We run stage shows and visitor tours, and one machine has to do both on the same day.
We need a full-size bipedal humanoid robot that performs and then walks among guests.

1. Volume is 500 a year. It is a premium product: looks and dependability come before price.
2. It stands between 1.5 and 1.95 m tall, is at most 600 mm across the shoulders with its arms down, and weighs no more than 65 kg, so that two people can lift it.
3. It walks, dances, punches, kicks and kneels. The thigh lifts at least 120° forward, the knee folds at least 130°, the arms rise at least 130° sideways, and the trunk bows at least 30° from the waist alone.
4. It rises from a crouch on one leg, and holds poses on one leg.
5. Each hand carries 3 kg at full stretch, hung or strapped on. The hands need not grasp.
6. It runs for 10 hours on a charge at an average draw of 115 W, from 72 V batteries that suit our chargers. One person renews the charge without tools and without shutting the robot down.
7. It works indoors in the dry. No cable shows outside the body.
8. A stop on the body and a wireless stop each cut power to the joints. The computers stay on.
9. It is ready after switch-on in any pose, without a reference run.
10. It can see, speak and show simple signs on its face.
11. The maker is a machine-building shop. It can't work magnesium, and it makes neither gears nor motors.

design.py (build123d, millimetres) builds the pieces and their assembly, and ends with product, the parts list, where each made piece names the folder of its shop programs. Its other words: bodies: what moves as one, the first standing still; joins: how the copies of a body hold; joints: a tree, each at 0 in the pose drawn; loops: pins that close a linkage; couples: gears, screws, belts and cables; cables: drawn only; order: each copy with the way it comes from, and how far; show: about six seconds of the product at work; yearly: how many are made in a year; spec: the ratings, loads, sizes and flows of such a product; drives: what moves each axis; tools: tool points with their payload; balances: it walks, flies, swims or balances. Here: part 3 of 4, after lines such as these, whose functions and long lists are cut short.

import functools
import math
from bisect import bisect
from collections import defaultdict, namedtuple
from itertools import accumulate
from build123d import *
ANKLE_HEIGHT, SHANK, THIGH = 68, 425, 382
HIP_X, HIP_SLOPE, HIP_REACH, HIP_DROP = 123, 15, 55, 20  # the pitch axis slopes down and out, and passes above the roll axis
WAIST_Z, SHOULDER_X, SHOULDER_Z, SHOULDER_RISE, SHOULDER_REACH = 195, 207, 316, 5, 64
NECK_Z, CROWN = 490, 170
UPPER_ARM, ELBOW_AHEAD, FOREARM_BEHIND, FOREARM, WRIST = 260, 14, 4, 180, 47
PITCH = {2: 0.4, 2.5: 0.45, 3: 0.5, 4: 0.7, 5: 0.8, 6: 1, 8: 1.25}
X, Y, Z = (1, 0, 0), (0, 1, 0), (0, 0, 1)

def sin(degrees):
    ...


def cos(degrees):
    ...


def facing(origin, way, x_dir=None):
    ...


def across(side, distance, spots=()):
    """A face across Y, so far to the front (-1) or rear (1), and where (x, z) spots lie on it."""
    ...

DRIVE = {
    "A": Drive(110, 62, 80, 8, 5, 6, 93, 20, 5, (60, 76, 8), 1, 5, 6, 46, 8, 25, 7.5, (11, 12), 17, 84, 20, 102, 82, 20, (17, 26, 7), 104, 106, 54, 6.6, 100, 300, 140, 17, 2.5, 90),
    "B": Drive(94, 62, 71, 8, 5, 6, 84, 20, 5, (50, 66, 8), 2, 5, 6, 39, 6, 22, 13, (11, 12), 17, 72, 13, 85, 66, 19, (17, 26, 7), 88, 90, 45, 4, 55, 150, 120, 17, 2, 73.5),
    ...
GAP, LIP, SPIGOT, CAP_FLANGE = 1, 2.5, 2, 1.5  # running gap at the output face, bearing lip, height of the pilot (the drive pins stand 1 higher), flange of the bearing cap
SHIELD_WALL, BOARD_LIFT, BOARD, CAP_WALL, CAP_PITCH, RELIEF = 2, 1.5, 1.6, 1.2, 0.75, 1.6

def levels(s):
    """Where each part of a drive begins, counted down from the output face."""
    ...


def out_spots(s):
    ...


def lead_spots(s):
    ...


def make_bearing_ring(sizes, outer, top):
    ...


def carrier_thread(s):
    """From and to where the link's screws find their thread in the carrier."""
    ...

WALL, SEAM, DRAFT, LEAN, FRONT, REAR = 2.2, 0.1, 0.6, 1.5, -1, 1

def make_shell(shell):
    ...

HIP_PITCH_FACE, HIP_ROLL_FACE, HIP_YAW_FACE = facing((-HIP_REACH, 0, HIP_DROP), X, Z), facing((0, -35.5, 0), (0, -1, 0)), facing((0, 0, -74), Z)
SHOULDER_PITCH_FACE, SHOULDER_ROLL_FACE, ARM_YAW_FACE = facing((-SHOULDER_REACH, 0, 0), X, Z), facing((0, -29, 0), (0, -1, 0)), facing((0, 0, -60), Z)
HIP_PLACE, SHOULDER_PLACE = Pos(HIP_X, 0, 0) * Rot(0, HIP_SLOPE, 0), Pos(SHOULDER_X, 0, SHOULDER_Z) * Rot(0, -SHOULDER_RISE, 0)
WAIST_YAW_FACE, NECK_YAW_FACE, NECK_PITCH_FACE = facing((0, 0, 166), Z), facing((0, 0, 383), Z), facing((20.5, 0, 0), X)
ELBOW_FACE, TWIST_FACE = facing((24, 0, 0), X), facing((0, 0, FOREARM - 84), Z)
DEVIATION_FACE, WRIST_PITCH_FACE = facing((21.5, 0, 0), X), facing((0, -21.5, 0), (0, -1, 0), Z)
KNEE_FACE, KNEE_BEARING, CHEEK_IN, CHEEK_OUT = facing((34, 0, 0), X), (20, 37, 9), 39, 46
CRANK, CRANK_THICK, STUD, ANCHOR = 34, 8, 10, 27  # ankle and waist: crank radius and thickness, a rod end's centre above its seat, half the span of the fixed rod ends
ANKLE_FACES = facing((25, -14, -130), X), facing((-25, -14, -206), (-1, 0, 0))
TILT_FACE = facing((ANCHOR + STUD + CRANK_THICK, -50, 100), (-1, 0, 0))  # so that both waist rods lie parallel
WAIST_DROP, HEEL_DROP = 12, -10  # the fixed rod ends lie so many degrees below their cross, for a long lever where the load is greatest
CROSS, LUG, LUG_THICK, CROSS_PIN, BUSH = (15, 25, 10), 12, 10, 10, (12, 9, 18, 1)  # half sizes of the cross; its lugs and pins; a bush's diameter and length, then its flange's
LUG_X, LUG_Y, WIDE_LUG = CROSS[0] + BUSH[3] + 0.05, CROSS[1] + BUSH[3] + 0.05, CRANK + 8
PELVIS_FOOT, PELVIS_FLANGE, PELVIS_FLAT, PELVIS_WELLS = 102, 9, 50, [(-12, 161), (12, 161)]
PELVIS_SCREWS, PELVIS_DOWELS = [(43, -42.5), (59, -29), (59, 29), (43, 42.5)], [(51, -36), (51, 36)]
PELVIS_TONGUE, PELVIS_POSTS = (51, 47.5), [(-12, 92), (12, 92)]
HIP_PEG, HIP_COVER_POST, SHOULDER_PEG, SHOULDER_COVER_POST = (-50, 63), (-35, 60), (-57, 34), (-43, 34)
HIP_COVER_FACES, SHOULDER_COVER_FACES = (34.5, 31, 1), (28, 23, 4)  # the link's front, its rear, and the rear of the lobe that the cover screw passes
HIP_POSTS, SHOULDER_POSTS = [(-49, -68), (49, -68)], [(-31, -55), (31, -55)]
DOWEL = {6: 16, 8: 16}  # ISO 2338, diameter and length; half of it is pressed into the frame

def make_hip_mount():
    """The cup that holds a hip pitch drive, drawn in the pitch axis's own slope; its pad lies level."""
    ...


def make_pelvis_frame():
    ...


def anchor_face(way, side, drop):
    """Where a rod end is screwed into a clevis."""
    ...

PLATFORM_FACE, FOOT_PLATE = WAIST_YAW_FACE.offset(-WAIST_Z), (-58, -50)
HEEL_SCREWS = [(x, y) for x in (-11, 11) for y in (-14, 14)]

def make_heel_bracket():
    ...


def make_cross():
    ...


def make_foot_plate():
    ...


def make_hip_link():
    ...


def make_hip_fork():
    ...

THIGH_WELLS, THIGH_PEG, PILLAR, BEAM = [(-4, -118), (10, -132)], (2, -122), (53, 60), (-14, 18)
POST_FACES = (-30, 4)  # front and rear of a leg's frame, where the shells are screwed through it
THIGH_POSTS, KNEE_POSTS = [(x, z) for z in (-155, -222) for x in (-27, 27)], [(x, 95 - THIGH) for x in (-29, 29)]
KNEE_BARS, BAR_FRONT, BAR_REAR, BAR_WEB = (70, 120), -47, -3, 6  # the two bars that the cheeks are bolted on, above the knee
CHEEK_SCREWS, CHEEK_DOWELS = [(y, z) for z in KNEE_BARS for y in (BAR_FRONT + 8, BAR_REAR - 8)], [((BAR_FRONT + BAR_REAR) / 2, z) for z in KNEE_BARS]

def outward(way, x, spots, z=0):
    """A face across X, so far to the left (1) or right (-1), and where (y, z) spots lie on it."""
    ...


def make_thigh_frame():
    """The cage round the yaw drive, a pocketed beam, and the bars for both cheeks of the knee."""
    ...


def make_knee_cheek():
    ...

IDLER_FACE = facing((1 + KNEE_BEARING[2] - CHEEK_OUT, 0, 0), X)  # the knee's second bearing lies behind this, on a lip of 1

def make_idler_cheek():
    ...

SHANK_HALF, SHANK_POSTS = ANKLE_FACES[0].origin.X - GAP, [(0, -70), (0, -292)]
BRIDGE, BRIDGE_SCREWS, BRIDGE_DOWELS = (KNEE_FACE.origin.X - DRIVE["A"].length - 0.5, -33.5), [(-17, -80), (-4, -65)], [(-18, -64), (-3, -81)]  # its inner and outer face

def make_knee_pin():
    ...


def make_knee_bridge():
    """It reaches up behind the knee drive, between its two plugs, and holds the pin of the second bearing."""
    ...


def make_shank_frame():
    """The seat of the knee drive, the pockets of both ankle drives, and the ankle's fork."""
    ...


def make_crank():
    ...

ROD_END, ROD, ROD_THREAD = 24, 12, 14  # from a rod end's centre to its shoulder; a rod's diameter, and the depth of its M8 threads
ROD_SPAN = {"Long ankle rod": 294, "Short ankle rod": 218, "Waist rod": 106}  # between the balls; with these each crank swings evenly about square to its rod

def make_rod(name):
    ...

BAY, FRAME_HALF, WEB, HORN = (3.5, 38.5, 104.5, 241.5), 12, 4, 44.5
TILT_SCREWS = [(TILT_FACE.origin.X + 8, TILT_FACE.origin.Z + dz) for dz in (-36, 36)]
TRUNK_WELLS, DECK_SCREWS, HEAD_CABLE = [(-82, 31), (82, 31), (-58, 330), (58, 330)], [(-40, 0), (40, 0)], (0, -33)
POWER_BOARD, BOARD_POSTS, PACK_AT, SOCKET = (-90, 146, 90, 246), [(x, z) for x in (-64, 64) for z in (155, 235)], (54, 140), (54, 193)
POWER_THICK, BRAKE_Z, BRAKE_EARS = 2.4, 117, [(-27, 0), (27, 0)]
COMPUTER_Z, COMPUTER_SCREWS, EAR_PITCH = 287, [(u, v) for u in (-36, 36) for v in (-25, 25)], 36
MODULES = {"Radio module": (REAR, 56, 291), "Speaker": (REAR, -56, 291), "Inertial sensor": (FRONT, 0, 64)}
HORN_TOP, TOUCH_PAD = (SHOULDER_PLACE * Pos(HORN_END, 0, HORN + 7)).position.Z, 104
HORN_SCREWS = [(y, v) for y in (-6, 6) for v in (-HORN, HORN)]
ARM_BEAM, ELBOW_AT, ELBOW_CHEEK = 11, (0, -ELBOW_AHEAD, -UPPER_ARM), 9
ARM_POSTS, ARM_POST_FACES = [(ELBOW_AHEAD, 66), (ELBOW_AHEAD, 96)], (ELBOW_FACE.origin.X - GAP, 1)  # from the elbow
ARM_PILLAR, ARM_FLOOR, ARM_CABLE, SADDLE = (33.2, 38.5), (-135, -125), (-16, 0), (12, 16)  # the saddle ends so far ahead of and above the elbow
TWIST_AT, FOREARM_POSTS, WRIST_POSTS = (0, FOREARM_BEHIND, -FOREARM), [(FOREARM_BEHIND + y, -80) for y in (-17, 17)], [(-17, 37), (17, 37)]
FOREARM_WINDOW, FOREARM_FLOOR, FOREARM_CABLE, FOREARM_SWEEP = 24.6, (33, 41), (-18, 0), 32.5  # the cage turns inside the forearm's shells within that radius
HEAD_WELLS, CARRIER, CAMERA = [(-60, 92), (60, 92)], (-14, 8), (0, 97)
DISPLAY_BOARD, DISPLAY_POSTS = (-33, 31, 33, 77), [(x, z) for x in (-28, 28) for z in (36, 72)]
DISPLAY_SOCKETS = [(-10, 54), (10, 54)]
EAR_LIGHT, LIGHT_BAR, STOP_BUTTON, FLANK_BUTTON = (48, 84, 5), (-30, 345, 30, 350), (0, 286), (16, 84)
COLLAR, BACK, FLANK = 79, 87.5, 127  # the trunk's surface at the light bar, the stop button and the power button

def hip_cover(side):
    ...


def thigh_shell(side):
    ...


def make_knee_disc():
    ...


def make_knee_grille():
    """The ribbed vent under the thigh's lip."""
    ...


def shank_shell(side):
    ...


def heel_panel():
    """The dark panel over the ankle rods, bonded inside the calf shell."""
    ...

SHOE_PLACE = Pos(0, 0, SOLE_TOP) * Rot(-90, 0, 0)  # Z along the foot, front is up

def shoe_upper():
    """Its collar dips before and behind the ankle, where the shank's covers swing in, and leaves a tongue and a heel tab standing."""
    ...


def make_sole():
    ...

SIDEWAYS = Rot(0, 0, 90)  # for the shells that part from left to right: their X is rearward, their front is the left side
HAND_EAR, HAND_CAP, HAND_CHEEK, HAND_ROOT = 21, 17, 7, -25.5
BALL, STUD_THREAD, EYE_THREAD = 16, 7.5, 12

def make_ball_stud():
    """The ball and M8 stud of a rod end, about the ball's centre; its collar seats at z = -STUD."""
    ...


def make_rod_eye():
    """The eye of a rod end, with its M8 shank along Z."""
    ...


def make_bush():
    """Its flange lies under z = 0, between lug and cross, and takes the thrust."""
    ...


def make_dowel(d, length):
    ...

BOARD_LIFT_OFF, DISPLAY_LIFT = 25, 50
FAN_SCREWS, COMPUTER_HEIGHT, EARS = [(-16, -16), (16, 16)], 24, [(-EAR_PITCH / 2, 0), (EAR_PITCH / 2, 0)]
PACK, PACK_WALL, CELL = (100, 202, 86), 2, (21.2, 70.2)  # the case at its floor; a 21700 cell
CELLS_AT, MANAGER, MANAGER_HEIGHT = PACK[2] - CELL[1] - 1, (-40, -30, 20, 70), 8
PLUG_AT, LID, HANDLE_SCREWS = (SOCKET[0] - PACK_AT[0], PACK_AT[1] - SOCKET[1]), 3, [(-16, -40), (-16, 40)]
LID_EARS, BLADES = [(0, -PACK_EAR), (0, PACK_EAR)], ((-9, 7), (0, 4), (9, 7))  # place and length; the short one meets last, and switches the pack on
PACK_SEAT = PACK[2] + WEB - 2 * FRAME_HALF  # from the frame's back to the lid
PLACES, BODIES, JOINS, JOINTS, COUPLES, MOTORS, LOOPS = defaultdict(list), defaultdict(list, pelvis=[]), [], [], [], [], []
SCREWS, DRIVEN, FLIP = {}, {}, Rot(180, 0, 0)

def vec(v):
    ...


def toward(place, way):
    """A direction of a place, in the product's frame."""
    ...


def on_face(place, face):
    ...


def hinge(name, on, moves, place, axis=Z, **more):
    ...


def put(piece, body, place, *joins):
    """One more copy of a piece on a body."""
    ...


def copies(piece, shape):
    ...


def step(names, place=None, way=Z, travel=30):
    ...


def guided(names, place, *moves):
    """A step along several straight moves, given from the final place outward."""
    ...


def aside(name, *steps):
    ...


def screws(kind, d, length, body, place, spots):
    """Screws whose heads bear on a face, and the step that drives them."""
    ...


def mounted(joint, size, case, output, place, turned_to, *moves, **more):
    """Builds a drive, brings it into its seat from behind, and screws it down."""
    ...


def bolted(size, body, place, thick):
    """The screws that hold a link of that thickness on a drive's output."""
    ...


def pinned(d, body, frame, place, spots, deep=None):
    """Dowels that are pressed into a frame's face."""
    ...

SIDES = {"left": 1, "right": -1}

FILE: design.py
POSE = {"waist yaw": -3, "waist roll": 0, "waist pitch": -22, "neck yaw": -39, "neck pitch": 10,
        "left hip pitch": 118, "left hip roll": -18, "left hip yaw": 14, "left knee": 87, "left ankle pitch": -3, "left ankle roll": 0,
        "right hip pitch": 9, "right hip roll": 40, "right hip yaw": 36, "right knee": 99, "right ankle pitch": -2, "right ankle roll": 0,
        "left shoulder pitch": -43, "left shoulder roll": 88, "left arm yaw": -5, "left elbow": 6, "left forearm twist": -6, "left wrist deviation": 0, "left wrist pitch": 2,
        "right shoulder pitch": 29, "right shoulder roll": 88, "right arm yaw": -26, "right elbow": 134, "right forearm twist": -17, "right wrist deviation": 14, "right wrist pitch": -3}
TOE_OUT = 8
AXES = {"waist yaw": ("pelvis", "waist", (0, 0, WAIST_Z), Z, -120, 120),  # the link before, the link after, where, about what, from, to
        "waist roll": ("waist", "waist cross", (0, 0, 0), Y, -25, 25),
        "waist pitch": ("waist cross", "trunk", (0, 0, 0), X, -25, 35),
        "neck yaw": ("trunk", "neck", (0, 0, NECK_Z), Z, -60, 60),
        "neck pitch": ("neck", "head", (0, 0, 0), X, -25, 25)}
for side, k in SIDES.items():
    drop = Vector(k * sin(HIP_SLOPE), 0, cos(HIP_SLOPE)) * HIP_DROP
    for joint, (on, moves, *rest) in {
        "hip pitch": ("pelvis", "hip", drop + (k * HIP_X, 0, 0), (-cos(HIP_SLOPE), 0, k * sin(HIP_SLOPE)), -60, 135),
        "hip roll": ("hip", "hip fork", -drop, (0, -k, 0), -25, 90),
        "hip yaw": ("hip fork", "thigh", (0, 0, 0), (0, 0, k), -90, 90),
        "knee": ("thigh", "shank", (0, 0, -THIGH), X, 0, 145),
        "ankle pitch": ("shank", "ankle cross", (0, 0, -SHANK), X, -45, 35),
        "ankle roll": ("ankle cross", "foot", (0, 0, 0), (0, -k, 0), -20, 20),
        "shoulder pitch": ("trunk", "shoulder", (k * SHOULDER_X, 0, SHOULDER_Z), (-cos(SHOULDER_RISE), 0, -k * sin(SHOULDER_RISE)), -90, 170),
        "shoulder roll": ("shoulder", "shoulder fork", (0, 0, 0), (0, -k, 0), -10, 150),
        "arm yaw": ("shoulder fork", "upper arm", (0, 0, 0), (0, 0, k), -150, 150),
        "elbow": ("upper arm", "elbow fork", ELBOW_AT, (-1, 0, 0), 0, 140),
        "forearm twist": ("elbow fork", "forearm", TWIST_AT, (0, 0, k), -150, 150),
        "wrist deviation": ("forearm", "wrist", (0, 0, 0), (-1, 0, 0), -40, 40),
        "wrist pitch": ("wrist", "hand", (0, 0, -WRIST), (0, k, 0), -60, 60),
    }.items():
        AXES[f"{side} {joint}"] = (on if on in ("pelvis", "trunk") else f"{side} {on}", f"{side} {moves}", *rest)

LINK = {"pelvis": Location()}
for name, (on, moves, origin, axis, _, _) in AXES.items():
    LINK[moves] = LINK[on] * Pos(*origin) * Location((0, 0, 0), axis, POSE[name])
STANCE = Pos(0, 0, ANKLE_HEIGHT) * Rot(0, 0, TOE_OUT) * LINK["left foot"].inverse()
LINK = {body: STANCE * place for body, place in LINK.items()}
for name, (on, moves, _, axis, low, high) in AXES.items():
    hinge(name, on, moves, LINK[moves], axis, range=[low - POSE[name], high - POSE[name]])


ENDWISE = Rot(0, 90, 0)  # lays a cover's Z along a link's X


def face_at(place, side, distance, spots):
    face, spots = across(side, distance, spots)
    return on_face(place, face), spots


def clamshell(names, body, place, posts, face, length, travel=60):
    """Two half shells that long screws draw onto a frame."""
    return [*(step(put(name, body, place), place, (0, side, 0), travel) for name, side in zip(names, (FRONT, REAR))),
            screws("TAPPING", 2.9, length, body, *face_at(place, REAR, face + 2, posts))]


def beside(place, way, x, spots):
    face, spots = outward(way, x, spots)
    return on_face(place, face), spots


def pegged(name, body, place, post, faces):
    """The two covers of a link, each on its peg, and the screw that draws them on."""
    return [*(step(put(f"{name} {half} cover", body, place * ENDWISE), place, (0, side, 0), 70) for half, side in (("front", FRONT), ("rear", REAR))),
            screws("TAPPING", 2.9, 45, body, *face_at(place, REAR, faces[2] + 2, [post]))]


def bushes(body, place, eye, way, reach):
    """The flanged bushes in two lugs of a universal joint, pressed in from between them."""
    faces = [on_face(place, facing(Vector(way) * (k * reach), Vector(way) * k)) for k in (1, -1)]
    return [step(put("Flanged bush", body, face, (eye, "press")), face, (0, 0, -1), 10) for face in faces]


def dowels(body, place, cross, way, reach):
    faces = [on_face(place, facing(Vector(way) * (k * (reach - LUG_THICK)), Vector(way) * k)) for k in (1, -1)]
    return [step(put("Cross pin", body, face, (cross, "press")), face, travel=28) for face in faces]


def push_rod(name, piece, crank, pin, anchor_body, anchor):
    """A rod between two ball studs, on a crank and on its anchor. Gives the rod, then the stud and eye of each end."""
    top, foot = pin * Pos(0, 0, STUD), anchor * Pos(0, 0, STUD)
    way, stud = (foot.position - top.position).normalized(), Vector(*toward(pin, Z))
    place = Plane(top.position, stud - way * stud.dot(way), way).location
    JOINTS.append({"name": name, "type": "ball", "on": crank, "moves": name, "at": vec(top.position), "axis": vec(way), "range": [-60, 60]})  # the eye turns freely round its stud
    LOOPS.append({"between": [name, anchor_body], "type": "ball", "at": vec(foot.position), "axis": vec(way)})
    return (put(piece, name, place), [put("Rod end stud", crank, top), put("Rod end eye", name, place)],
            [put("Rod end stud", anchor_body, foot), put("Rod end eye", name, place * Pos(0, 0, ROD_SPAN[piece]) * FLIP)], place)


def crank_angle(face, anchor, span, turn):
    """Where a crank stands whose rod reaches the ball on an anchor."""
    u, v, w = (face.inverse() * anchor * Pos(0, 0, STUD)).position
    flat, reach = span ** 2 - (w - CRANK_THICK - STUD) ** 2, math.hypot(u, v)
    return math.degrees(math.atan2(v, u) + turn * math.acos((CRANK ** 2 + reach ** 2 - flat) / (2 * CRANK * reach))) - 90


def cranked(joint, axis, other, body, face, angle):
    """A size C drive with its crank, one of a pair that tilts a universal joint. Gives the steps, and the seat of the crank's stud.
    Both motors work on each axis: in pitch their rods pull on nearly the cranks' own radius, in roll on half the span of their anchors."""
    crank, s, lever = face * Rot(0, 0, angle), DRIVE["C"], 0.95 * (ANCHOR / CRANK if axis.endswith("roll") else 1)
    at_joint = {"with": other, "rated": int(2 * lever * s.rated), "peak": int(2 * lever * s.peak), "speed": 6 * s.rpm}
    hinge(joint, body, joint, face)
    return [*mounted(joint, "C", body, joint, face, crank, axis=axis, **at_joint),
            step(put("Crank", joint, crank), face, travel=12), bolted("C", joint, crank, CRANK_THICK)], crank * Pos(0, CRANK, CRANK_THICK)


def shank(side, knee):
    """From the knee drive down. The knee pin is pressed into its bridge on the bench, flush with the back."""
    body, cross_body, foot_body = (f"{side} {n}" for n in ("shank", "ankle cross", "foot"))
    place, ankle, foot = LINK[body], LINK[cross_body], LINK[foot_body]
    frame, bridge, bracket, cross = put("Shank frame", body, place), put("Knee bridge", body, place), put("Heel bracket", foot_body, foot), put("Cross", cross_body, ankle)
    steps = [step(frame), *bushes(body, place * Pos(0, 0, -SHANK), frame, X, LUG_X),
             *mounted(f"{side} knee", "A", body, f"{side} thigh", on_face(place, KNEE_FACE), on_face(knee, KNEE_FACE)),
             aside(f"{side} knee bridge", step(bridge), step(put("Knee pin", body, knee * Pos(1 - CHEEK_OUT, 0, 0) * ENDWISE, (bridge, "press")), place, (-1, 0, 0))),
             pinned(6, body, frame, *beside(place, -1, SHANK_HALF, BRIDGE_DOWELS)), step(f"@{side} knee bridge", place, (-1, 0, 0)), screws("ISO10642", 6, 20, body, *beside(place, -1, -BRIDGE[1], BRIDGE_SCREWS)),
             aside(f"{side} ankle", step(bracket), *bushes(foot_body, foot, bracket, Y, LUG_Y), step(cross, foot), *dowels(cross_body, ankle, cross, Y, CROSS[1])),
             step(f"@{side} ankle", foot, (0, 0, -1), 40), *dowels(cross_body, ankle, cross, X, CROSS[0])]
    pitch, roll, rods = f"{side} ankle pitch", f"{side} ankle roll", []
    for face, way, name, piece, axes in zip(ANKLE_FACES, (1, -1), ("upper", "lower"), ("Long ankle rod", "Short ankle rod"), ((pitch, roll), (roll, pitch))):
        face, anchor = on_face(place, face), on_face(foot, anchor_face(way, REAR, HEEL_DROP))
        more, pin = cranked(f"{side} {name} crank", *axes, body, face, crank_angle(face, anchor, ROD_SPAN[piece], way))
        rod, top, bottom, at = push_rod(f"{side} {name} rod", piece, f"{side} {name} crank", pin, foot_body, anchor)
        steps += more
        rods += [aside(f"{side} {name} rod", step(rod), step(top, at, (0, 0, -1), 14), step(bottom, at, Z, 14)), step(f"@{side} {name} rod", pin, travel=20)]
    calf, plate, shoe = put("Calf shell", body, place), put("Foot plate", foot_body, foot), foot * SHOE_PLACE
    upper = put("Shoe upper", foot_body, shoe, (plate, "press"))
    return aside(body, *steps, *rods,
                 aside(f"{side} calf", step(calf), step(put("Heel panel", body, place, (calf, "glue")), place, (0, -1, 0), 60)), step(f"@{side} calf", place, Y, 80),
                 step(put("Shin shell", body, place), place, (0, -1, 0), 80), screws("TAPPING", 2.9, 45, body, *face_at(place, REAR, POST_FACES[1] + 2, SHANK_POSTS)),
                 aside(f"{side} shoe", step(plate), step(upper, foot, travel=40), step(put("Sole", foot_body, shoe, (plate, "glue"), (upper, "glue")), foot, (0, 0, -1), 30)),
                 step(f"@{side} shoe", foot, (0, 0, -1), 110), screws("ISO10642", 5, 20, foot_body, foot * Pos(0, 0, FOOT_PLATE[0]) * FLIP, HEEL_SCREWS))


def leg(side, turn):
    """From the hip fork down."""
    body, fork_body, shank_body = (f"{side} {n}" for n in ("thigh", "hip fork", "shank"))
    place, fork_place = LINK[body], LINK[fork_body] * turn
    frame, front, knee = put("Thigh frame", body, place), put("Thigh front shell", body, place), place * Pos(0, 0, -THIGH)
    below, driven, idler = shank(side, knee), put("Knee cheek", body, knee), put("Knee idler cheek", body, knee)
    rings = [put("Knee bearing outer ring", body, on_face(knee, IDLER_FACE), (idler, "press")), put("Knee bearing inner ring", shank_body, on_face(knee, IDLER_FACE))]
    steps = [step(frame), *(pinned(8, body, frame, *beside(knee, way, CHEEK_IN, CHEEK_DOWELS), DOWEL[8] - (CHEEK_OUT - CHEEK_IN) + 0.5) for way in (1, -1)),
             *mounted(f"{side} hip yaw", "B", body, fork_body, on_face(place, HIP_YAW_FACE), on_face(fork_place, HIP_YAW_FACE), (0, 0, -12.5), (-100, 0, 0)),
             step(put("Hip fork", fork_body, fork_place), place), bolted("B", fork_body, on_face(fork_place, HIP_YAW_FACE), 12),
             step(put("Thigh rear shell", body, place), place, Y, 90), screws("ISO4762", 3, 8, body, *face_at(place, REAR, PILLAR[1] + 2, THIGH_WELLS)),
             below, guided(f"@{shank_body}", place, (0, 2, -32), (0, -14, -14), (0, 0, -80)),  # the knee pin passes ahead of the rear shell's rim
             step(driven, place, X), bolted("A", body, on_face(knee, KNEE_FACE), CHEEK_OUT - KNEE_FACE.origin.X),
             aside(f"{side} idler", step(idler), step(rings, place, X, 12)), step(f"@{side} idler", place, (-1, 0, 0)),
             *(screws("ISO10642", 6, 20, body, *beside(knee, way, CHEEK_OUT, CHEEK_SCREWS)) for way in (1, -1)),
             aside(f"{side} thigh front", step(front), step(put("Knee grille", body, place, (front, "glue")), place, Y, 80)), step(f"@{side} thigh front", place, (0, -1, 0), 90),
             screws("TAPPING", 2.9, 45, body, *face_at(place, REAR, POST_FACES[1] + 2, THIGH_POSTS)), screws("TAPPING", 2.9, 16, body, *face_at(place, REAR, BAR_FRONT + BAR_WEB, KNEE_POSTS)) | {"travel": 110}]
    for held, way in ((driven, 1), (idler, -1)):
        at = beside(knee, way, CHEEK_OUT, [])[0]
        steps.append(step(put("Knee disc", body, at, (held, "glue")), at, travel=12))  # on foam tape, so that it peels off the screws
    return aside(f"{side} leg", *steps)


def hips():
    """The steps that build the pelvis with its three drives, and those that add both legs."""
    pelvis = LINK["pelvis"]
    steps = [step(put("Pelvis frame", "pelvis", pelvis)),
             *mounted("waist yaw", "B", "pelvis", "waist", on_face(pelvis, WAIST_YAW_FACE), on_face(LINK["waist"], PLATFORM_FACE))]
    legs = []
    for side, k in SIDES.items():
        body, fork_body, turn = f"{side} hip", f"{side} hip fork", Rot(0, 0, 90 - 90 * k)
        mount, place = pelvis * turn * HIP_PLACE, LINK[body] * turn * Rot(0, HIP_SLOPE, 0) * Pos(0, 0, -HIP_DROP)
        link, roll, cheek = put("Hip link", body, place), on_face(place, HIP_ROLL_FACE), on_face(LINK[fork_body] * turn, HIP_ROLL_FACE)
        cup, pad = put("Hip mount", "pelvis", mount), pelvis * turn * Pos(0, 0, PELVIS_FOOT)
        steps += [aside(f"{side} hip mount", step(cup), pinned(6, "pelvis", cup, pad, PELVIS_DOWELS),
                        *mounted(f"{side} hip pitch", "A", "pelvis", body, on_face(mount, HIP_PITCH_FACE), on_face(place, HIP_PITCH_FACE))),
                  guided(f"@{side} hip mount", pelvis, (0, 0, -10), (k * 80, 0, 0)), screws("ISO10642", 6, 20, "pelvis", pad * Pos(0, 0, PELVIS_FLANGE), PELVIS_SCREWS)]
        legs += [step(link, place, X), bolted("A", body, on_face(place, HIP_PITCH_FACE), 7.5), *mounted(f"{side} hip roll", "B", body, fork_body, roll, cheek),
                 *pegged("Hip", body, place, HIP_COVER_POST, HIP_COVER_FACES), leg(side, turn), step(f"@{side} leg", roll, travel=10), bolted("B", fork_body, cheek, 12),
                 *clamshell(("Hip fork front cover", "Hip fork rear cover"), fork_body, LINK[fork_body], HIP_POSTS, 12, 32)]
    return steps, legs


def arm(side, turn):
    """From the shoulder fork down."""
    fork_body, body, elbow_body, forearm_body, wrist_body, hand_body = (f"{side} {n}" for n in ("shoulder fork", "upper arm", "elbow fork", "forearm", "wrist", "hand"))
    fork_place, place, elbow, forearm, wrist, hand = LINK[fork_body] * turn, *(LINK[b] for b in (body, elbow_body, forearm_body, wrist_body, hand_body))
    twist, pitch, armature = on_face(elbow * Pos(*TWIST_AT), TWIST_FACE), on_face(hand, WRIST_PITCH_FACE), put("Hand fork", hand_body, hand)
    palm = put(f"{side.title()} hand", hand_body, hand, (armature, "overmould"))
    return aside(f"{side} arm", step(put("Upper arm frame", body, place)),
                 *mounted(f"{side} arm yaw", "D", body, fork_body, on_face(place, ARM_YAW_FACE), on_face(fork_place, ARM_YAW_FACE), (0, 0, -9.5), (0, 70, 0)),
                 *mounted(f"{side} elbow", "D", body, elbow_body, on_face(place * Pos(*ELBOW_AT), ELBOW_FACE), on_face(elbow, ELBOW_FACE)),
                 step(put("Shoulder fork", fork_body, fork_place), place), bolted("D", fork_body, on_face(fork_place, ARM_YAW_FACE), 9),
                 *clamshell(("Upper arm left shell", "Upper arm right shell"), body, place * Pos(*ELBOW_AT) * SIDEWAYS, ARM_POSTS, ARM_POST_FACES[1], 32),
                 aside(forearm_body, step(put("Forearm frame", forearm_body, forearm)),
                       *mounted(f"{side} forearm twist", "E", forearm_body, elbow_body, on_face(forearm, TWIST_FACE), twist, (0, 0, -8.5), (0, 60, 0)),
                       step(put("Elbow fork", elbow_body, elbow), elbow), bolted("E", elbow_body, twist, 8),
                       aside(wrist_body, step(put("Wrist block", wrist_body, wrist)),
                             *mounted(f"{side} wrist deviation", "E", wrist_body, forearm_body, on_face(wrist, DEVIATION_FACE), on_face(forearm, DEVIATION_FACE)),
                             *mounted(f"{side} wrist pitch", "E", wrist_body, hand_body, on_face(wrist * Pos(0, 0, -WRIST), WRIST_PITCH_FACE), pitch)),
                       step(f"@{wrist_body}", forearm, (-1, 0, 0), 50), bolted("E", forearm_body, on_face(forearm, DEVIATION_FACE), 7),
                       *clamshell(("Wrist left cover", "Wrist right cover"), forearm_body, forearm * SIDEWAYS, WRIST_POSTS, 11, 32, 40),
                       aside(hand_body, step(armature), step(palm, hand, (0, 0, -1), 100)), guided(f"@{hand_body}", hand, (0, -3.5, 0), (0, 0, -60)), bolted("E", hand_body, pitch, HAND_CHEEK),
                       step(put("Wrist cap", hand_body, pitch * Pos(0, 0, HAND_CHEEK), (armature, "glue")), pitch, travel=6)),
                 guided(f"@{forearm_body}", elbow, (7, 0, 0), (0, 0, -60)), bolted("D", elbow_body, on_face(elbow, ELBOW_FACE), ELBOW_CHEEK),
                 *clamshell(("Forearm left shell", "Forearm right shell"), elbow_body, elbow * SIDEWAYS, FOREARM_POSTS, 11, 32, 45))


def module(piece, place, side, x, z, holes=EARS, turn=90):
    """A bought unit, screwed on the trunk's frame."""
    face, (spot,) = face_at(place, side, FRAME_HALF, [(x, z)])
    face *= Pos(*spot) * Rot(0, 0, turn)
    return [step(put(piece, "trunk", face), face), screws("ISO4762", 3, 8, "trunk", face * Pos(0, 0, 2), holes)], face


def stood_off(piece, body, face, spots, length, thick=BOARD):
    """A board on four standoffs."""
    return [step([put(f"Standoff M3x{length}", body, face * Pos(*spot)) for spot in spots], face, travel=8), step(put(piece, body, face * Pos(0, 0, length)), face),
            screws("ISO4762", 3, 6, body, face * Pos(0, 0, length + thick), spots)]


def pack_bay(k):
    return on_face(LINK["trunk"], facing((k * PACK_AT[0], WEB - FRAME_HALF, PACK_AT[1]), Y))


def battery(side, place):
    case = put("Battery case", "trunk", place)
    cells = put("Cell block", "trunk", place * Pos(0, 0, CELLS_AT))
    lid = put("Battery lid", "trunk", place * Pos(0, 0, PACK[2]), (case, "glue"), (cells, "glue"))
    socket = put("Battery socket", "trunk", place * Pos(*PLUG_AT), (case, "glue"))
    return aside(f"{side} battery", step(case), step([socket, put("Battery manager", "trunk", place * Pos(0, 0, PACK_WALL), (case, "glue"))], place, travel=100),
                 aside(f"{side} cells", step(lid), step(put("Pack handle", "trunk", place * Pos(0, 0, PACK[2] + LID)), place),
                       screws("ISO10642", 4, 8, "trunk", place * Pos(0, 0, PACK[2]) * FLIP, HANDLE_SCREWS), step(cells, place, (0, 0, -1))), step(f"@{side} cells", place, travel=80))


def torso(legs):
    """The waist, the trunk with its electrics and covers, the limbs and the head."""
    pelvis, waist, cross_place, trunk, neck, head = (LINK[b] for b in ("pelvis", "waist", "waist cross", "trunk", "neck", "head"))
    platform, cross, frame = put("Waist platform", "waist", waist), put("Cross", "waist cross", cross_place), put("Trunk frame", "trunk", trunk)
    steps = [step(platform, waist), bolted("B", "waist", on_face(waist, PLATFORM_FACE), 7), *bushes("waist", waist, platform, Y, LUG_Y),
             step(cross, waist), *dowels("waist cross", cross_place, cross, Y, CROSS[1])]
    built, arms, packs = [step(frame), *bushes("trunk", trunk, frame, X, LUG_X), *module("Brake resistor", trunk, FRONT, 0, BRAKE_Z, BRAKE_EARS)[0]], [], []
    for (side, k), axes in zip(SIDES.items(), (("waist pitch", "waist roll"), ("waist roll", "waist pitch"))):
        turn, name = Rot(0, 0, 90 - 90 * k), f"{side} waist"
        mount = trunk * Pos(0, 0, TILT_FACE.origin.Z) * Rot(0, 90 - 90 * k, 0) * Pos(0, 0, -TILT_FACE.origin.Z)
        face, anchor = on_face(mount, TILT_FACE), on_face(waist, anchor_face(k, FRONT, WAIST_DROP))
        more, pin = cranked(f"{name} crank", *axes, "trunk", face, crank_angle(face, anchor, ROD_SPAN["Waist rod"], k))
        rod, top, bottom, at = push_rod(f"{name} rod", "Waist rod", f"{name} crank", pin, "waist", anchor)
        steps.append(step(bottom, waist, (k, 0, 0), 12))
        built += [aside(f"{name} tilt", step(put("Tilt mount", "trunk", mount)), *more, step(top, pin, travel=12), step(rod, at, Z, 14)), step(f"@{name} tilt", trunk, (0, -1, 0)),
                  screws("ISO10642", 5, 12, "trunk", *face_at(trunk, REAR, WEB - FRAME_HALF, [(k * x, z) for x, z in TILT_SCREWS]))]
        body, fork_body, horn = f"{side} shoulder", f"{side} shoulder fork", trunk * turn * SHOULDER_PLACE
        place = LINK[body] * turn * Rot(0, -SHOULDER_RISE, 0)
        link, roll, cheek = put("Shoulder link", body, place), on_face(place, SHOULDER_ROLL_FACE), on_face(LINK[fork_body] * turn, SHOULDER_ROLL_FACE)
        bay = pack_bay(k)
        posts = [bay * Pos(*ear, 2 * FRAME_HALF - WEB) for ear in LID_EARS]
        built += [aside(f"{side} shoulder mount", step(put("Shoulder mount", "trunk", horn)),
                        *mounted(f"{side} shoulder pitch", "C", "trunk", body, on_face(horn, SHOULDER_PITCH_FACE), on_face(place, SHOULDER_PITCH_FACE))),
                  step(f"@{side} shoulder mount", horn, X, 60), screws("ISO10642", 4, 12, "trunk", on_face(horn, facing((-SHOULDER_REACH - GAP, 0, 0), X)), HORN_SCREWS),
                  step(put("Touch pad", "trunk", trunk * Pos(k * TOUCH_PAD, 0, HORN_TOP), (frame, "glue")), trunk, travel=8),
                  step(put("Battery plug", "trunk", bay * Pos(*PLUG_AT), (frame, "glue")), trunk, (0, -1, 0)), step([put("Pack post", "trunk", at) for at in posts], bay, travel=10)]
        arms += [step(link, place, X), bolted("C", body, on_face(place, SHOULDER_PITCH_FACE), 8), *mounted(f"{side} shoulder roll", "C", body, fork_body, roll, cheek),
                 *pegged("Shoulder", body, place, SHOULDER_COVER_POST, SHOULDER_COVER_FACES), arm(side, turn), step(f"@{side} arm", roll, travel=10), bolted("C", fork_body, cheek, 8),
                 *clamshell(("Shoulder fork front cover", "Shoulder fork rear cover"), fork_body, LINK[fork_body], SHOULDER_POSTS, 12, 32)]
        packs += [battery(side, bay), step(f"@{side} battery", bay, travel=110), step([put("Thumb screw", "trunk", at * Pos(0, 0, PACK_SEAT + LID)) for at in posts], bay, travel=14)]
    built += stood_off("Power board", "trunk", face_at(trunk, FRONT, FRAME_HALF, [])[0], BOARD_POSTS, BOARD_LIFT_OFF, POWER_THICK)
    for piece, side in (("Motion computer", FRONT), ("Interaction computer", REAR)):
        more, face = module(piece, trunk, side, 0, COMPUTER_Z, COMPUTER_SCREWS, 0)
        face *= Pos(0, 0, COMPUTER_HEIGHT)
        built += [*more, step(put("Fan", "trunk", face), face), screws("ISO4762", 3, 16, "trunk", face * Pos(0, 0, 10), FAN_SCREWS)]
    for piece, where in MODULES.items():
        built += module(piece, trunk, *where)[0]
    deck = put("Neck deck", "trunk", trunk)
    built += [aside("neck deck", step(deck), *mounted("neck yaw", "E", "trunk", "neck", on_face(trunk, NECK_YAW_FACE), on_face(neck, NECK_YAW_FACE.offset(-NECK_Z)))),
              step("@neck deck", trunk, travel=50), screws("ISO10642", 4, 12, "trunk", trunk * Pos(0, 0, NECK_YAW_FACE.origin.Z - GAP), DECK_SCREWS)]
    front, rear = put("Trunk front shell", "trunk", trunk), put("Trunk rear shell", "trunk", trunk)
    steps += [aside("trunk", *built), step("@trunk", at, (0, 0, -1), 40), *dowels("waist cross", cross_place, cross, X, CROSS[0]),
              step(put("Pelvis front cover", "pelvis", pelvis), pelvis, (0, -1, 0), 70), screws("TAPPING", 2.9, 13, "pelvis", *face_at(pelvis, REAR, -PELVIS_TONGUE[1], PELVIS_POSTS)),
              step(put("Pelvis rear cover", "pelvis", pelvis), pelvis, Y, 70), screws("ISO4762", 3, 8, "pelvis", *face_at(pelvis, REAR, PELVIS_FLAT + 2, PELVIS_WELLS)), *legs,
              step(front, trunk, (0, -1, 0), 130),
              step(put("Power button", "trunk", on_face(trunk, facing((-FLANK, 0, FLANK_BUTTON[1]), (-1, 0, 0))), (front, "glue")), trunk, (-1, 0, 0)),
              step(rear, trunk, Y, 110), screws("TAPPING", 2.9, 38, "trunk", *face_at(trunk, REAR, FRAME_HALF + 2, TRUNK_WELLS)),
              step(put("Stop button", "trunk", on_face(trunk, facing((STOP_BUTTON[0], BACK, STOP_BUTTON[1]), Y)), (rear, "glue")), trunk, Y),
              step(put("Light bar", "trunk", face_at(trunk, FRONT, COLLAR - 10, [])[0], (front, "glue")), trunk, (0, -1, 0)),
              step(put("Chest shield", "trunk", trunk, (front, "glue")), trunk, (0, -1, 0), 90), *arms, *packs]
    nod, shell = on_face(head, NECK_PITCH_FACE), put("Head shell", "head", head)
    face, (lens,) = face_at(head, FRONT, -CARRIER[0], [CAMERA])
    return steps + [step(put("Neck bracket", "neck", neck), neck), bolted("E", "neck", on_face(neck, NECK_YAW_FACE.offset(-NECK_Z)), 7),
                    *mounted("neck pitch", "E", "neck", "head", on_face(neck, NECK_PITCH_FACE), nod),
                    step(put("Neck sleeve", "trunk", trunk, (deck, "glue")), trunk, travel=150), step(put("Head carrier", "head", head), nod, travel=10), bolted("E", "head", nod, 6),
                    *stood_off("Display board", "head", face, DISPLAY_POSTS, DISPLAY_LIFT), step(put("Camera", "head", face * Pos(*lens)), face), screws("ISO4762", 3, 8, "head", face * Pos(*lens, 2), EARS),
                    step(shell, head, Y, 100),
                    step([put("Ear light", "head", head * at, (shell, "glue")) for at in (Location(), Pos(0, EAR_LIGHT[2], 0) * Rot(0, 0, 180))], head, (0, -1, 0), 100),
                    step(put("Visor", "head", head), head, (0, -1, 0), 100), screws("TAPPING", 2.9, 32, "head", *face_at(head, REAR, CARRIER[1] + 2, HEAD_WELLS))]


PELVIS_STEPS, LEG_STEPS = hips()
ORDER = PELVIS_STEPS + torso(LEG_STEPS)


# ---------------------------------------------------------------- cables
# 72 V: two packs of 720 Wh, 150 A peak, each behind its own management module, feed the power board. A module watches every cell group and four thermistors,
#   balances them, and passes current both ways, so braking charges the cells. It cuts off below 2.8 and above 4.2 V a cell, above 60 C and on a short circuit.
#   It starts softly once the plug's short blade has met, as an ideal diode: a fresh pack takes the bus over from a flat one without feeding it, and of two packs
#   that differ by more than 2 V only the fuller takes charge. The packs are charged off the robot through the same socket.
#   Their leads are flat braids of 25 mm2; during a swap one pack and its socket carry the whole current.
# Two contactors of 200 A in series feed the drive bus, after a resistor has precharged it. Each coil has its own driver, and its own chain through one contact of the
#   stop button and one of the wireless stop receiver; the motion computer reads each contactor's mirror contact. The drives' current limits add up to 150 A at most.
# A chopper puts the brake resistor across the drive bus above 87 V, by itself: when the packs are full, or the contactors have dropped.
# Two rails of 12 V, 1.7 A and one of 5 V, 4 A come from converters ahead of the contactors, so the computers stay on.
# Drive bus: flat cables carry 72 V and the field bus from driver board to driver board; their keyed plugs pass through the hollow shafts. Each board drives its own
#   stator, measures its three currents and reads both encoders; no brakes. Every branch has its fuse on the power board, and each of the five field buses its terminator.
#   Each leg, 60 A peak: hip pitch, roll, yaw, knee, upper and lower ankle drive. Each arm, 25 A peak: shoulder pitch, roll, arm yaw, elbow, twist, deviation, wrist pitch.
#   Waist, 25 A peak each: yaw on one cable, each tilt drive on another. Neck, 3 A peak: yaw, then pitch.
# 12 V: both computers, each of which feeds its fan; the light bar. 5 V: radio, inertial sensor, touch pads; display board and camera, on their own cable up the neck.
# Inputs of the power board: stop button and wireless stop (two channels each), power button. Radio and speaker hang on the interaction computer, and Ethernet joins
#   that to the motion computer.
CABLES = []


def via(body, *points, place=None):
    return [(body, (place or LINK[body]) * Pos(*p), None) for p in points]


def lead(body, at, way, place=None):
    """Where a cable is plugged in, and the way in which it runs there."""
    return [(body, (place or LINK[body]) * Pos(*at), way)]

def port(joint, k, way):
    """One of the two plugs on a driver board; the cable arrives (1) or leaves (-1)."""
    s, case, _, place = DRIVEN[joint]
    return lead(case, (k * s.port, 0, levels(s).cap - 2), (0, 0, way), place)


def tube(joint, way, u=0, v=0):
    """Through a drive's hollow shaft, toward its output (1) or from it (-1)."""
    s, case, output, place = DRIVEN[joint]
    return (lead(case, (u, v, levels(s).cap - 3.5), (0, 0, way), place) + lead(output, (u, v, SPIGOT), (0, 0, way), place))[::way]


def looped(joint, k, way, *off):
    """From a plug, round, and through the same drive's shaft (1), or the other way (-1)."""
    s, case, _, place = DRIVEN[joint]
    bight = lead(case, (k * s.port / 2, 0, levels(s).cap - 3 - s.port / 2), (-k * way, 0, 0), place)
    return port(joint, k, -1) + bight + tube(joint, 1, *off) if way > 0 else tube(joint, -1, *off) + bight + port(joint, k, 1)


def cable(d, *stretches):
    points = [p for stretch in stretches for p in stretch]
    through = []
    for before, (body, place, way), after in zip(points[:1] + points, points, points[1:] + points[-1:]):
        heading = Vector(*toward(place, way)) if way else (place.position - before[1].position).normalized() + (after[1].position - place.position).normalized()
        through.append([body, vec(place.position), vec(heading.normalized())])
    CABLES.append({"d": d, "finish": "black rubber", "through": through})


def twin(d, apart, *stretches):
    """Both leads of a part, side by side, each so far off the middle."""
    for k in (1, -1):
        cable(d, [(body, place * Pos(Vector(apart) * k), way) for stretch in stretches for body, place, way in stretch])


OUTLETS = {"left battery": (82, SOCKET[1]), "right battery": (-82, SOCKET[1]), "left leg": (14, 154), "right leg": (-14, 154), "left arm": (78, 238), "right arm": (-78, 238),
           "left waist": (78, 154), "right waist": (-78, 154), "left touch": (54, 239), "right touch": (-54, 239), "waist yaw": (-42, 154), "neck": (-44, 238), "head": (-33, 238),
           "stop": (-23, 239), "motion": (-11, 234), "interaction": (12, 238), "light": (24, 239), "radio stop": (36, 239), "inertial": (0, 153), "brake": (46, 155),
           "button": (-86, 179)}  # the power board's sockets


def outlet(name, way):
    x, z = OUTLETS[name]
    return lead("trunk", (x, -FRAME_HALF - BOARD_LIFT_OFF - POWER_THICK - 4, z), way)


def under_cross(k, side, beside=0):
    """Down past the waist's cross, and in under it."""
    return lead("waist", (k * 20.5, side * (17 + beside), -5), (0, 0, -1)) + lead("waist", (k * (11 - beside), side * (9 + beside), -16.5), (-k, -side, -0.2))


def wire_limbs(side, k):
    turn, (hip, hip_fork, thigh, shin, shoulder, shoulder_fork, upper, elbow, forearm, wrist) = Rot(0, 0, 90 - 90 * k), (
        f"{side} {n}" for n in ("hip", "hip fork", "thigh", "shank", "shoulder", "shoulder fork", "upper arm", "elbow fork", "forearm", "wrist"))
    hip_link, shoulder_link = LINK[hip] * turn * Rot(0, HIP_SLOPE, 0) * Pos(0, 0, -HIP_DROP), LINK[shoulder] * turn * Rot(0, -SHOULDER_RISE, 0)
    twin(4, (0, 0, 5.5), *(lead("trunk", (k * x, y, SOCKET[1]), way) for x, y, way in ((63.5, -16, (k, 0, 0)), (86, -16, (k, 0, 0)), (99.3, -29.3, (0, -1, 0)))), outlet(f"{side} battery", (-k, 0, 0)))
    cable(2.8, outlet(f"{side} leg", (0, 0, -1)), via("trunk", (k * 14, -36, 80), (k * 19, -22, 24)), under_cross(k, FRONT),
          tube("waist yaw", -1, k * 2.6, -1.5), via("pelvis", (k * 5, 0, 82)), port(f"{side} hip pitch", 1, 1))
    cable(2.8, looped(f"{side} hip pitch", -1, 1), lead(hip, (-45.5, 9, 21), Y, hip_link), lead(hip, (-45, 22, 20), Y, hip_link), lead(hip, (-32, 33, 10), (1, 0, -0.7), hip_link), port(f"{side} hip roll", -1, 1))
    cable(2.8, port(f"{side} hip roll", 1, -1), via(hip_fork, (8, 45, -12), (0, 47, -42), (0, 30, -59.5), (0, 11, -60), place=LINK[hip_fork] * turn), looped(f"{side} hip yaw", 1, -1))
    cable(2.8, port(f"{side} hip yaw", -1, -1), via(thigh, (-27, 6, -143), (-38, 14, -160), (-34, 14, -235), (-32, 3, -300), (-32, 6, -THIGH + 52), (-32, -14, -THIGH + 42)), port(f"{side} knee", 1, 1))
    cable(2.8, port(f"{side} knee", -1, -1), via(shin, (-32, -24, -12), (-30.5, -31, -45), (-31, -33, -80), (-38, -32, -114)), port(f"{side} upper crank", -1, 1))
    cable(2.5, looped(f"{side} upper crank", 1, 1), via(shin, (38, -18, -144), (37, -28, -190)), port(f"{side} lower crank", -1, 1))
    cable(2.5, outlet(f"{side} arm", Z), via("trunk", (k * 76, -36, 275), (k * 72, -20, 300)), port(f"{side} shoulder pitch", -1, 1))
    cable(2.5, looped(f"{side} shoulder pitch", 1, 1), via(shoulder, (-47, 12, 0), (-37, 27, 0), (-25, 32, 0), place=shoulder_link), port(f"{side} shoulder roll", -1, 1))
    cable(2.5, port(f"{side} shoulder roll", 1, -1), via(shoulder_fork, (0, 37, -31), (0, 28, -46), (0, 9, -46.5), place=LINK[shoulder_fork] * turn), looped(f"{side} arm yaw", 1, -1))
    cable(2.5, port(f"{side} arm yaw", -1, -1), lead(upper, (*ARM_CABLE, ARM_FLOOR[1]), (0, 0, -1)), lead(upper, (*ARM_CABLE, ARM_FLOOR[0]), (0, 0, -1)),
          via(upper, (-18, -8, -160), (-20, -12, -208), (-26, -ELBOW_AHEAD, -230), (-33, -ELBOW_AHEAD + 10, -250)), port(f"{side} elbow", 1, 1))
    cable(1.8, port(f"{side} elbow", -1, -1), via(elbow, (-33, -4, -16), (-30, 8, -42), (-10, 6, -64)), looped(f"{side} forearm twist", 1, -1))
    cable(1.8, port(f"{side} forearm twist", -1, -1), via(forearm, (*FOREARM_CABLE, sum(FOREARM_FLOOR) / 2), (-24, -3, 24), (-27, -9, 8)), port(f"{side} wrist deviation", -1, 1))
    cable(1.5, port(f"{side} wrist deviation", 1, -1), via(wrist, (-22.5, 13, -5), (-20.8, 17, -19), (-18, 20, -26), (-8, 23, -33)), port(f"{side} wrist pitch", 1, 1))
    cable(2.5, outlet(f"{side} waist", (0, 0, -1)), via("trunk", (k * 90, -40, 141), (k * 107, -34, 128), (k * 110, -34, 108)), port(f"{side} waist crank", 1, 1))
    cable(1.5, outlet(f"{side} touch", Z), via("trunk", (k * 78, -30, 320), (k * 80, -18, 362)), lead("trunk", (k * (TOUCH_PAD - 16), -6, HORN_TOP + 1), (k, 0, 0)))


def wire_trunk():
    top, back = FRAME_HALF + 6, FRAME_HALF + 5
    neck_socket, camera_socket = ((x, CARRIER[0] - DISPLAY_LIFT + 4, z) for x, z in DISPLAY_SOCKETS)
    cable(2.8, outlet("waist yaw", (0, 0, -1)), via("trunk", (-24, -38, 142), (-17, -28, 110), (-20, -30, 70), (-22, -27, 24)), under_cross(-1, FRONT, 3), looped("waist yaw", 1, -1, 0, 3))
    cable(1.8, outlet("neck", Z), via("trunk", (-44, -40, 290), (-28, -24, 330), (-13, -3, 334)), port("neck yaw", -1, 1))
    cable(1.8, looped("neck yaw", 1, 1), via("neck", (-12, 0, -70), (-28, -6, -20)), port("neck pitch", -1, 1))
    cable(3, outlet("head", Z), via("trunk", (-30, -52, 290), (-8, -42, 345)), lead("trunk", (*HEAD_CABLE, 376), Z), lead("trunk", (*HEAD_CABLE, 394), Z),
          via("neck", (-16, -27, -66), (4, -32, -36)), via("head", (-6, -33, 8), (-10, -36, 40)), lead("head", neck_socket, (0, -1, 0)))
    cable(1.5, lead("head", camera_socket, Y), via("head", (8, -40, 72)), lead("head", (0, CARRIER[0] - 5, CAMERA[1] - 6), Z))
    cable(2.5, outlet("motion", Z), via("trunk", (-24, -44, 254), (-42, -34, 270)), lead("trunk", (-32, -top - 4, COMPUTER_Z - 10), X))
    cable(3, outlet("interaction", Z), via("trunk", (40, -44, 275), (26, -30, 334)), lead("trunk", (0, -10, 331), Y), lead("trunk", (0, 9, 333), Y), lead("trunk", (0, top + 2, COMPUTER_Z + 35), (0, 0, -1)))
    cable(3, lead("trunk", (6, -top - 2, COMPUTER_Z + 35), Z), lead("trunk", (6, -10, 332), Y), lead("trunk", (6, 10, 332), Y), lead("trunk", (6, top + 2, COMPUTER_Z + 35), (0, 0, -1)))  # Ethernet
    twin(1.5, (0.8, 0, 0), outlet("radio stop", Z), via("trunk", (46, -44, 280), (30, -28, 329)), lead("trunk", (13, -10, 330), Y), lead("trunk", (13, 12, 330), Y),
         via("trunk", (34, 24, 331)), lead("trunk", (48, back, MODULES["Radio module"][2] + 14), (0, 0, -1)))
    twin(2, (0, 0, 1.2), outlet("brake", (-1, 0, -0.6)), via("trunk", (28, -42, 142)), lead("trunk", (8, -top - 4, BRAKE_Z + 19), (-1, 0.5, -0.3)))
    for side in (FRONT, REAR):
        cable(1.5, lead("trunk", (20, side * (FRAME_HALF + COMPUTER_HEIGHT + 5), COMPUTER_Z), X), via("trunk", (38, side * 34, COMPUTER_Z)), lead("trunk", (32, side * top, COMPUTER_Z), (-1, 0, 0)))
    for k, half in ((1, 13), (-1, 14)):
        twin(1.5, (0, 0, 1), lead("trunk", (k * 32, back, COMPUTER_Z + 10), (k, 0, 0)), lead("trunk", (k * (56 - half), back, COMPUTER_Z + 10), (k, 0, 0)))
    cable(2, outlet("inertial", (0, 0, -1)), via("trunk", (0, -33, 96)), lead("trunk", (0, -back, MODULES["Inertial sensor"][2] + 14), (0, 0, -1)))
    twin(1.2, (0.8, 0, 0), outlet("light", Z), via("trunk", (24, -56, 300), (18, -56, 340)), lead("trunk", (16, 10 - COLLAR, LIGHT_BAR[1] + 2.5), (0, -1, 0)))
    twin(1.5, (0.8, 0, 0), outlet("stop", Z), via("trunk", (-40, -48, 280), (-26, -34, 332)), lead("trunk", (-7, -10, 331), Y), lead("trunk", (-7, 24, 331), Y), via("trunk", (-4, 52, 310)), lead("trunk", (0, BACK - 24, STOP_BUTTON[1]), Y))
    twin(1.2, (1, 0, 0), outlet("button", (0, 0, -1)), via("trunk", (-94, -44, 164), (-108, -36, 148), (-116, -24, 122)), lead("trunk", (10 - FLANK, -9, FLANK_BUTTON[1] + 13), (0, 0.6, -1)))


def wire_pack(k):
    """Each pole goes from the cells through the management module to the socket. A flat harness brings the taps and thermistors, and a lead the enable contact."""
    bay, middle = pack_bay(k), PACK_WALL + MANAGER_HEIGHT / 2
    for pole in (1, -1):
        cable(4, lead("trunk", (pole * 30, MANAGER[3] + 18, CELLS_AT - 1), (0, 0, -1), bay), lead("trunk", (pole * 15, MANAGER[3], middle), (0, -1, 0), bay))
        cable(4, lead("trunk", (pole * 17, MANAGER[1], middle), (0, -1, 0), bay), lead("trunk", (PLUG_AT[0] + pole * 9.5, PLUG_AT[1], middle + 1), (-pole, 0, 0), bay))
    cable(1.5, lead("trunk", (34, 20, CELLS_AT - 1), (0, 0, -1), bay), lead("trunk", (MANAGER[2], 20, middle), (-1, 0, 0), bay))
    cable(1, lead("trunk", (PLUG_AT[0], MANAGER[1], middle), (0, -1, 0), bay), lead("trunk", (PLUG_AT[0], PLUG_AT[1] + 17.5, middle), (0, -1, 0), bay))


def wire_stators():
    for s, case, _, place in DRIVEN.values():
        for spot in lead_spots(s):
            cable(s.lead, *(lead(case, (*spot, z), (0, 0, -1), place) for z in (levels(s).shield + 0.5, levels(s).board)))


for side, k in SIDES.items():
    wire_limbs(side, k)
    wire_pack(k)
wire_trunk()
wire_stators()


def made(folder, material, finish, **more):
    return {"folder": folder, "material": material, "finish": finish, **more}


def bought(name, material, finish, grams, **more):
    return {"bought": name, "material": material, "finish": finish, "grams": grams, **more}


def drive_pieces(size):
    s, z, k = DRIVE[size], levels(DRIVE[size]), size.lower()
    cross, gear, carrier, stator, rotor, bearing = DRIVE_GRAMS[size]
    thread = {"d": s.thread, "pitch": CAP_PITCH, "from": [0, 0, -s.length], "to": [0, 0, z.cap - RELIEF]}
    roller = ("matched pair of crossed roller bearings" if s.rows > 1 else "crossed roller bearing") + " RAU{0}{2:02}, {0} x {1} x {2}".format(*s.cross)
    reducer = f"cycloidal reducer set, flange {s.d}, {s.ratio} lobes on {s.ratio + 1} rollers, {s.ratio}:1, {s.peak} N m peak"
    motor = f"frameless motor {s.stator} x {s.motor_length}, rotor {s.rotor}, 72 V, {s.motor_peak} N m peak, {s.ratio * s.rpm} rpm"
    ball = "double-row angular contact ball bearing {} x {} x {}".format(*s.bearing)
    pieces = {
        "Bearing cap": made(f"bearing_cap_{k}", HARD_ALLOY, "black anodised aluminium"),
        "Housing": made(f"housing_{k}", HARD_ALLOY, "black anodised aluminium", threads=[{"male": False, **thread}]),
        "Output flange": made(f"output_flange_{k}", HARD_ALLOY, "aluminium"),
        "Rotor shaft": made(f"rotor_shaft_{k}", "stainless steel 303", "stainless steel"),
        "End shield": made(f"end_shield_{k}", ALLOY, "aluminium"),
        "Drive cap": made(f"drive_cap_{k}", ALLOY, "black anodised aluminium", threads=[{"male": True, **thread, "to": [0, 0, z.cap - 0.5]}]),
        "Cable tube": made(f"cable_tube_{k}", ALLOY, "aluminium"),
        "Driver board": made(f"driver_board_{k}", "FR4", "green"),
        "Cross roller outer ring": bought(roller, "steel", "steel", 0.55 * s.rows * cross),
        "Cross roller inner ring": bought(roller, "steel", "steel", 0.45 * s.rows * cross),
        "Output seal": bought(f"rotary shaft seal {s.cross[0] + 3} x {s.cross[1] - 4} x 2", "rubber NBR", "black rubber", 1),
        "Ring gear": bought(reducer, "steel", "blackened steel", gear),
        "Output carrier": bought(reducer, "steel", "steel", carrier, threads=threaded(s.out, *((False, *((*spot, v) for v in carrier_thread(s))) for spot in out_spots(s)))),
        "Eccentric": bought(reducer, "steel", "steel", 0.04 * s.shaft * s.gear_length),
        "Stator": bought(motor, "steel", "copper", stator),
        "Rotor": bought(motor, "steel", "dark grey paint", rotor),
        "Rotor bearing outer ring": bought(ball, "steel", "steel", 0.7 * bearing),
        "Rotor bearing inner ring": bought(ball, "steel", "steel", 0.3 * bearing),
        "Rotor encoder ring": bought(f"reflective code wheel with index, bore {s.shaft}", "steel", "steel", s.shaft ** 2 / 200),
        "Output encoder ring": bought(f"absolute magnetic encoder ring, bore {s.tube[1]}", "steel", "dark grey plastic", 1),
    }
    return {f"{name} {size}": piece for name, piece in pieces.items()}


HARD_ALLOY, ALLOY = "aluminium 7075-T6", "aluminium 6061-T6"
DRIVE_GRAMS = {  # one crossed roller bearing, ring gear, carrier with its discs, stator, rotor, rotor bearing
    "A": (90, 320, 430, 320, 205, 12), "B": (80, 210, 270, 240, 135, 12), "C": (28, 100, 130, 135, 68, 11), "D": (21, 50, 70, 70, 37, 9), "E": (15, 20, 23, 36, 12, 3)}


def folder(name):
    return name.lower().replace(" ", "_")


def halves(names, ends, kind):
    return [f"{name} {half} {kind}" for name in names for half in ends]


def threaded(d, *runs):
    return [{"male": male, "d": d, "pitch": PITCH[d], "from": list(start), "to": list(end)} for male, start, end in runs]


WHITE, CHARCOAL, BLACK = "#e9e9e9 plastic", "#3a3a3c plastic", "#08080a plastic"
ROD_END_NAME = "rod end M8 with hardened ball stud, ball 16, neck 8, 30 degrees of swivel"
PIECES = {
    **{name: piece for size in DRIVE for name, piece in drive_pieces(size).items()},
    **{name: made(folder(name), HARD_ALLOY, "black anodised") for name in (
        "Pelvis frame", "Hip mount", "Hip link", "Hip fork", "Thigh frame", "Knee cheek", "Knee idler cheek", "Knee bridge", "Shank frame", "Crank", "Cross", "Heel bracket", "Foot plate",
        "Long ankle rod", "Short ankle rod", "Waist rod", "Waist platform", "Trunk frame", "Tilt mount", "Shoulder mount", "Shoulder link", "Shoulder fork",
        "Upper arm frame", "Elbow fork", "Forearm frame", "Neck deck", "Neck bracket", "Head carrier", "Battery lid")},
    **{name: made(folder(name), "PC-ABS", WHITE) for name in (
        "Chest shield", "Shin shell", "Calf shell", *halves(("Hip fork", "Shoulder fork"), ("front", "rear"), "cover"), *halves(["Thigh"], ("front", "rear"), "shell"),
        *halves(("Upper arm", "Forearm"), ("left", "right"), "shell"), *halves(["Wrist"], ("left", "right"), "cover"))},
    **{name: made(folder(name), "PC-ABS", CHARCOAL) for name in (
        "Heel panel", *halves(["Trunk"], ("front", "rear"), "shell"), *halves(("Pelvis", "Hip", "Shoulder"), ("front", "rear"), "cover"))},
    "Battery case": made("battery_case", "PC-ABS V0", CHARCOAL),
    **{name: made(folder(name), "rubber EPDM", "#e9e9e9 rubber") for name in ("Left hand", "Right hand")},
    "Wrist block": made("wrist_block", HARD_ALLOY, "#141416 paint"),
    "Hand fork": made("hand_fork", HARD_ALLOY, "#e9e9e9 paint"),
    **{name: made(folder(name), "ABS", WHITE) for name in ("Knee disc", "Wrist cap")},
    **{name: made(folder(name), "FR4", "green") for name in ("Power board", "Display board")},
    "Knee pin": made("knee_pin", "hardened shaft steel", "steel"),
    "Shoe upper": made("shoe_upper", "TPU", WHITE),
    "Visor": made("visor", "PC", BLACK),
    "Head shell": made("head_shell", "PC-ABS", BLACK),
    "Ear light": made("ear_light", "acrylic", "white plastic"),
    "Neck sleeve": made("neck_sleeve", "rubber", "#303032 rubber"),
    "Sole": made("sole", "rubber", "#303032 rubber"),
    "Knee grille": made("knee_grille", "PA12", "#c8c8ca plastic"),
    "Pack post": made("pack_post", ALLOY, "aluminium", threads=threaded(5, (True, (0, 0, -1.5), (0, 0, -8)), (False, (0, 0, PACK_SEAT), (0, 0, PACK_SEAT - 12)))),
    "Thumb screw": bought("knurled thumb screw DIN 464 M5x12", "stainless steel", "blackened steel", 15, threads=threaded(5, (True, (0, 0, 0), (0, 0, -12)))),
    "Pack handle": bought("folding handle, 80 between two M4 threads", "aluminium", "black anodised", 20, threads=threaded(4, *((False, (*p, 0), (*p, 7)) for p in HANDLE_SCREWS))),
    "Brake resistor": bought("aluminium-housed brake resistor, 4.7 ohm 50 W, 500 J a pulse", "aluminium", "aluminium", 32),
    "Knee bearing outer ring": bought("ball bearing 6904-2RS, 20 x 37 x 9", "steel", "steel", 26),
    "Knee bearing inner ring": bought("ball bearing 6904-2RS, 20 x 37 x 9", "steel", "steel", 11),
    "Flanged bush": bought("flanged PTFE-lined bush ISO 3547, 10 x 12 x 9, flange 18 x 1", "steel", "steel", 3),
    **{f"Dowel {d}x{length}": {"bought": f"ISO2338 {d}x{length}"} for d, length in DOWEL.items()},
    "Cross pin": bought("hardened dowel pin ISO 8734 10 x 20", "steel", "steel", 12),
    "Rod end stud": bought(ROD_END_NAME, "steel", "steel", 20, threads=threaded(8, (True, (0, 0, -STUD), (0, 0, -STUD - STUD_THREAD)))),
    "Rod end eye": bought(ROD_END_NAME, "steel", "steel", 25, threads=threaded(8, (True, (0, 0, ROD_END), (0, 0, ROD_END + EYE_THREAD)))),
    **{f"Standoff M3x{n}": bought(f"hex standoff M3 x {n}, male and female", "aluminium", "aluminium", n / 15, threads=threaded(3, (True, (0, 0, 0), (0, 0, -4)), (False, (0, 0, n), (0, 0, n - 6)))) for n in (BOARD_LIFT_OFF, DISPLAY_LIFT)},
    **{name: bought(f"{kind} with heat sink, 12 V {watts} W", "aluminium", "aluminium", 190, threads=threaded(3, *((False, (*p, COMPUTER_HEIGHT), (*p, COMPUTER_HEIGHT - 8)) for p in FAN_SCREWS)))
       for name, kind, watts in (("Motion computer", "real-time computer module with Ethernet and five CAN FD ports", 12), ("Interaction computer", "AI computer module with Ethernet", 15))},
    "Fan": bought("fan 40 x 10, 12 V 1 W", "plastic", "black plastic", 14),
    "Radio module": bought("5G, Wi-Fi and UWB radio module with wireless stop receiver, two relay contacts, 5 V 4 W", "plastic", "steel", 14),
    "Inertial sensor": bought("six-axis inertial sensor, 5 V 0.3 W", "aluminium", "aluminium", 14),
    "Speaker": bought("boxed speaker 28 mm, 4 ohm 3 W", "plastic", "black plastic", 20),
    "Camera": bought("wide-angle USB camera module, 5 V 1 W", "plastic", "black plastic", 8),
    "Touch pad": bought("capacitive touch sensor module, 5 V", "plastic", "green plastic", 2),
    "Light bar": bought("LED light bar with diffuser, 12 V 1 W", "plastic", "white plastic", 5),
    "Stop button": bought("emergency stop button, 16 mm, two NC contacts, 24 V 1 A", "plastic", "red plastic", 14),
    "Power button": bought("flush push button 32 mm, 24 V 1 A", "plastic", CHARCOAL, 16),
    "Cell block": bought("lithium-ion cell block, 40 x 21700 of 5 Ah, 20S2P, 72 V 720 Wh, with a tap lead from every group and four thermistors", "steel", "blue plastic", 2850),
    "Battery manager": bought("battery management module 20S, 72 V, 150 A out and 60 A in, with cell monitor, balancer, fuse, soft start, two-way switch with ideal-diode mode and enable input", "plastic", "aluminium", 110),
    "Battery plug": bought("finger-safe shrouded blind-mate plug with enable contact, floating blades, 100 V 150 A peak", "plastic", "black plastic", 20),
    "Battery socket": bought("finger-safe blind-mate socket with enable contact, 100 V 150 A peak", "plastic", "black plastic", 14),
    **SCREWS,
}


if __name__ == "__main__":
    assembly = Compound(children=[
        *copies("Pelvis frame", make_pelvis_frame()),  # Pelvis frame
        *copies("Hip link", make_hip_link()),  # Hip link
        *copies("Hip mount", make_hip_mount()),  # Hip mount
        *copies("Hip front cover", make_shell(hip_cover(FRONT))),  # Hip front cover
        *copies("Hip rear cover", make_shell(hip_cover(REAR))),  # Hip rear cover
        *copies("Thigh frame", make_thigh_frame()),  # Thigh frame
        *copies("Thigh front shell", make_shell(thigh_shell(FRONT))),  # Thigh front shell
        *copies("Shank frame", make_shank_frame()),  # Shank frame
        *copies("Heel bracket", make_heel_bracket()),  # Heel bracket
        *copies("Cross", make_cross()),  # Cross
        *copies("Cross pin", make_dowel(CROSS_PIN, 20)),  # Cross pin
        *copies("Flanged bush", make_bush()),  # Flanged bush
        *copies("Dowel 6x16", make_dowel(6, DOWEL[6])),  # Dowel 6x16
        *copies("Dowel 8x16", make_dowel(8, DOWEL[8])),  # Dowel 8x16
        *copies("Knee bearing outer ring", make_bearing_ring(KNEE_BEARING, True, 0)),  # Knee bearing outer ring
        *copies("Knee bearing inner ring", make_bearing_ring(KNEE_BEARING, False, 0)),  # Knee bearing inner ring
        *copies("Crank", make_crank()),  # Crank
        *copies("Long ankle rod", make_rod("Long ankle rod")),  # Long ankle rod
        *copies("Rod end stud", make_ball_stud()),  # Rod end stud
        *copies("Rod end eye", make_rod_eye()),  # Rod end eye
        *copies("Short ankle rod", make_rod("Short ankle rod")),  # Short ankle rod
        *copies("Calf shell", make_shell(shank_shell(REAR))),  # Calf shell
        *copies("Foot plate", make_foot_plate()),  # Foot plate
        *copies("Shoe upper", make_shell(shoe_upper())),  # Shoe upper
        *copies("Heel panel", make_shell(heel_panel())),  # Heel panel
        *copies("Shin shell", make_shell(shank_shell(FRONT))),  # Shin shell
        *copies("Sole", make_sole()),  # Sole
        *copies("Knee cheek", make_knee_cheek()),  # Knee cheek
        *copies("Knee idler cheek", make_idler_cheek()),  # Knee idler cheek
        *copies("Knee bridge", make_knee_bridge()),  # Knee bridge
        *copies("Hip fork", make_hip_fork()),  # Hip fork
        *copies("Knee grille", make_knee_grille()),  # Knee grille
        *copies("Thigh rear shell", make_shell(thigh_shell(REAR))),  # Thigh rear shell
        *copies("Knee pin", make_knee_pin()),  # Knee pin
        *copies("Knee disc", make_knee_disc()),  # Knee disc
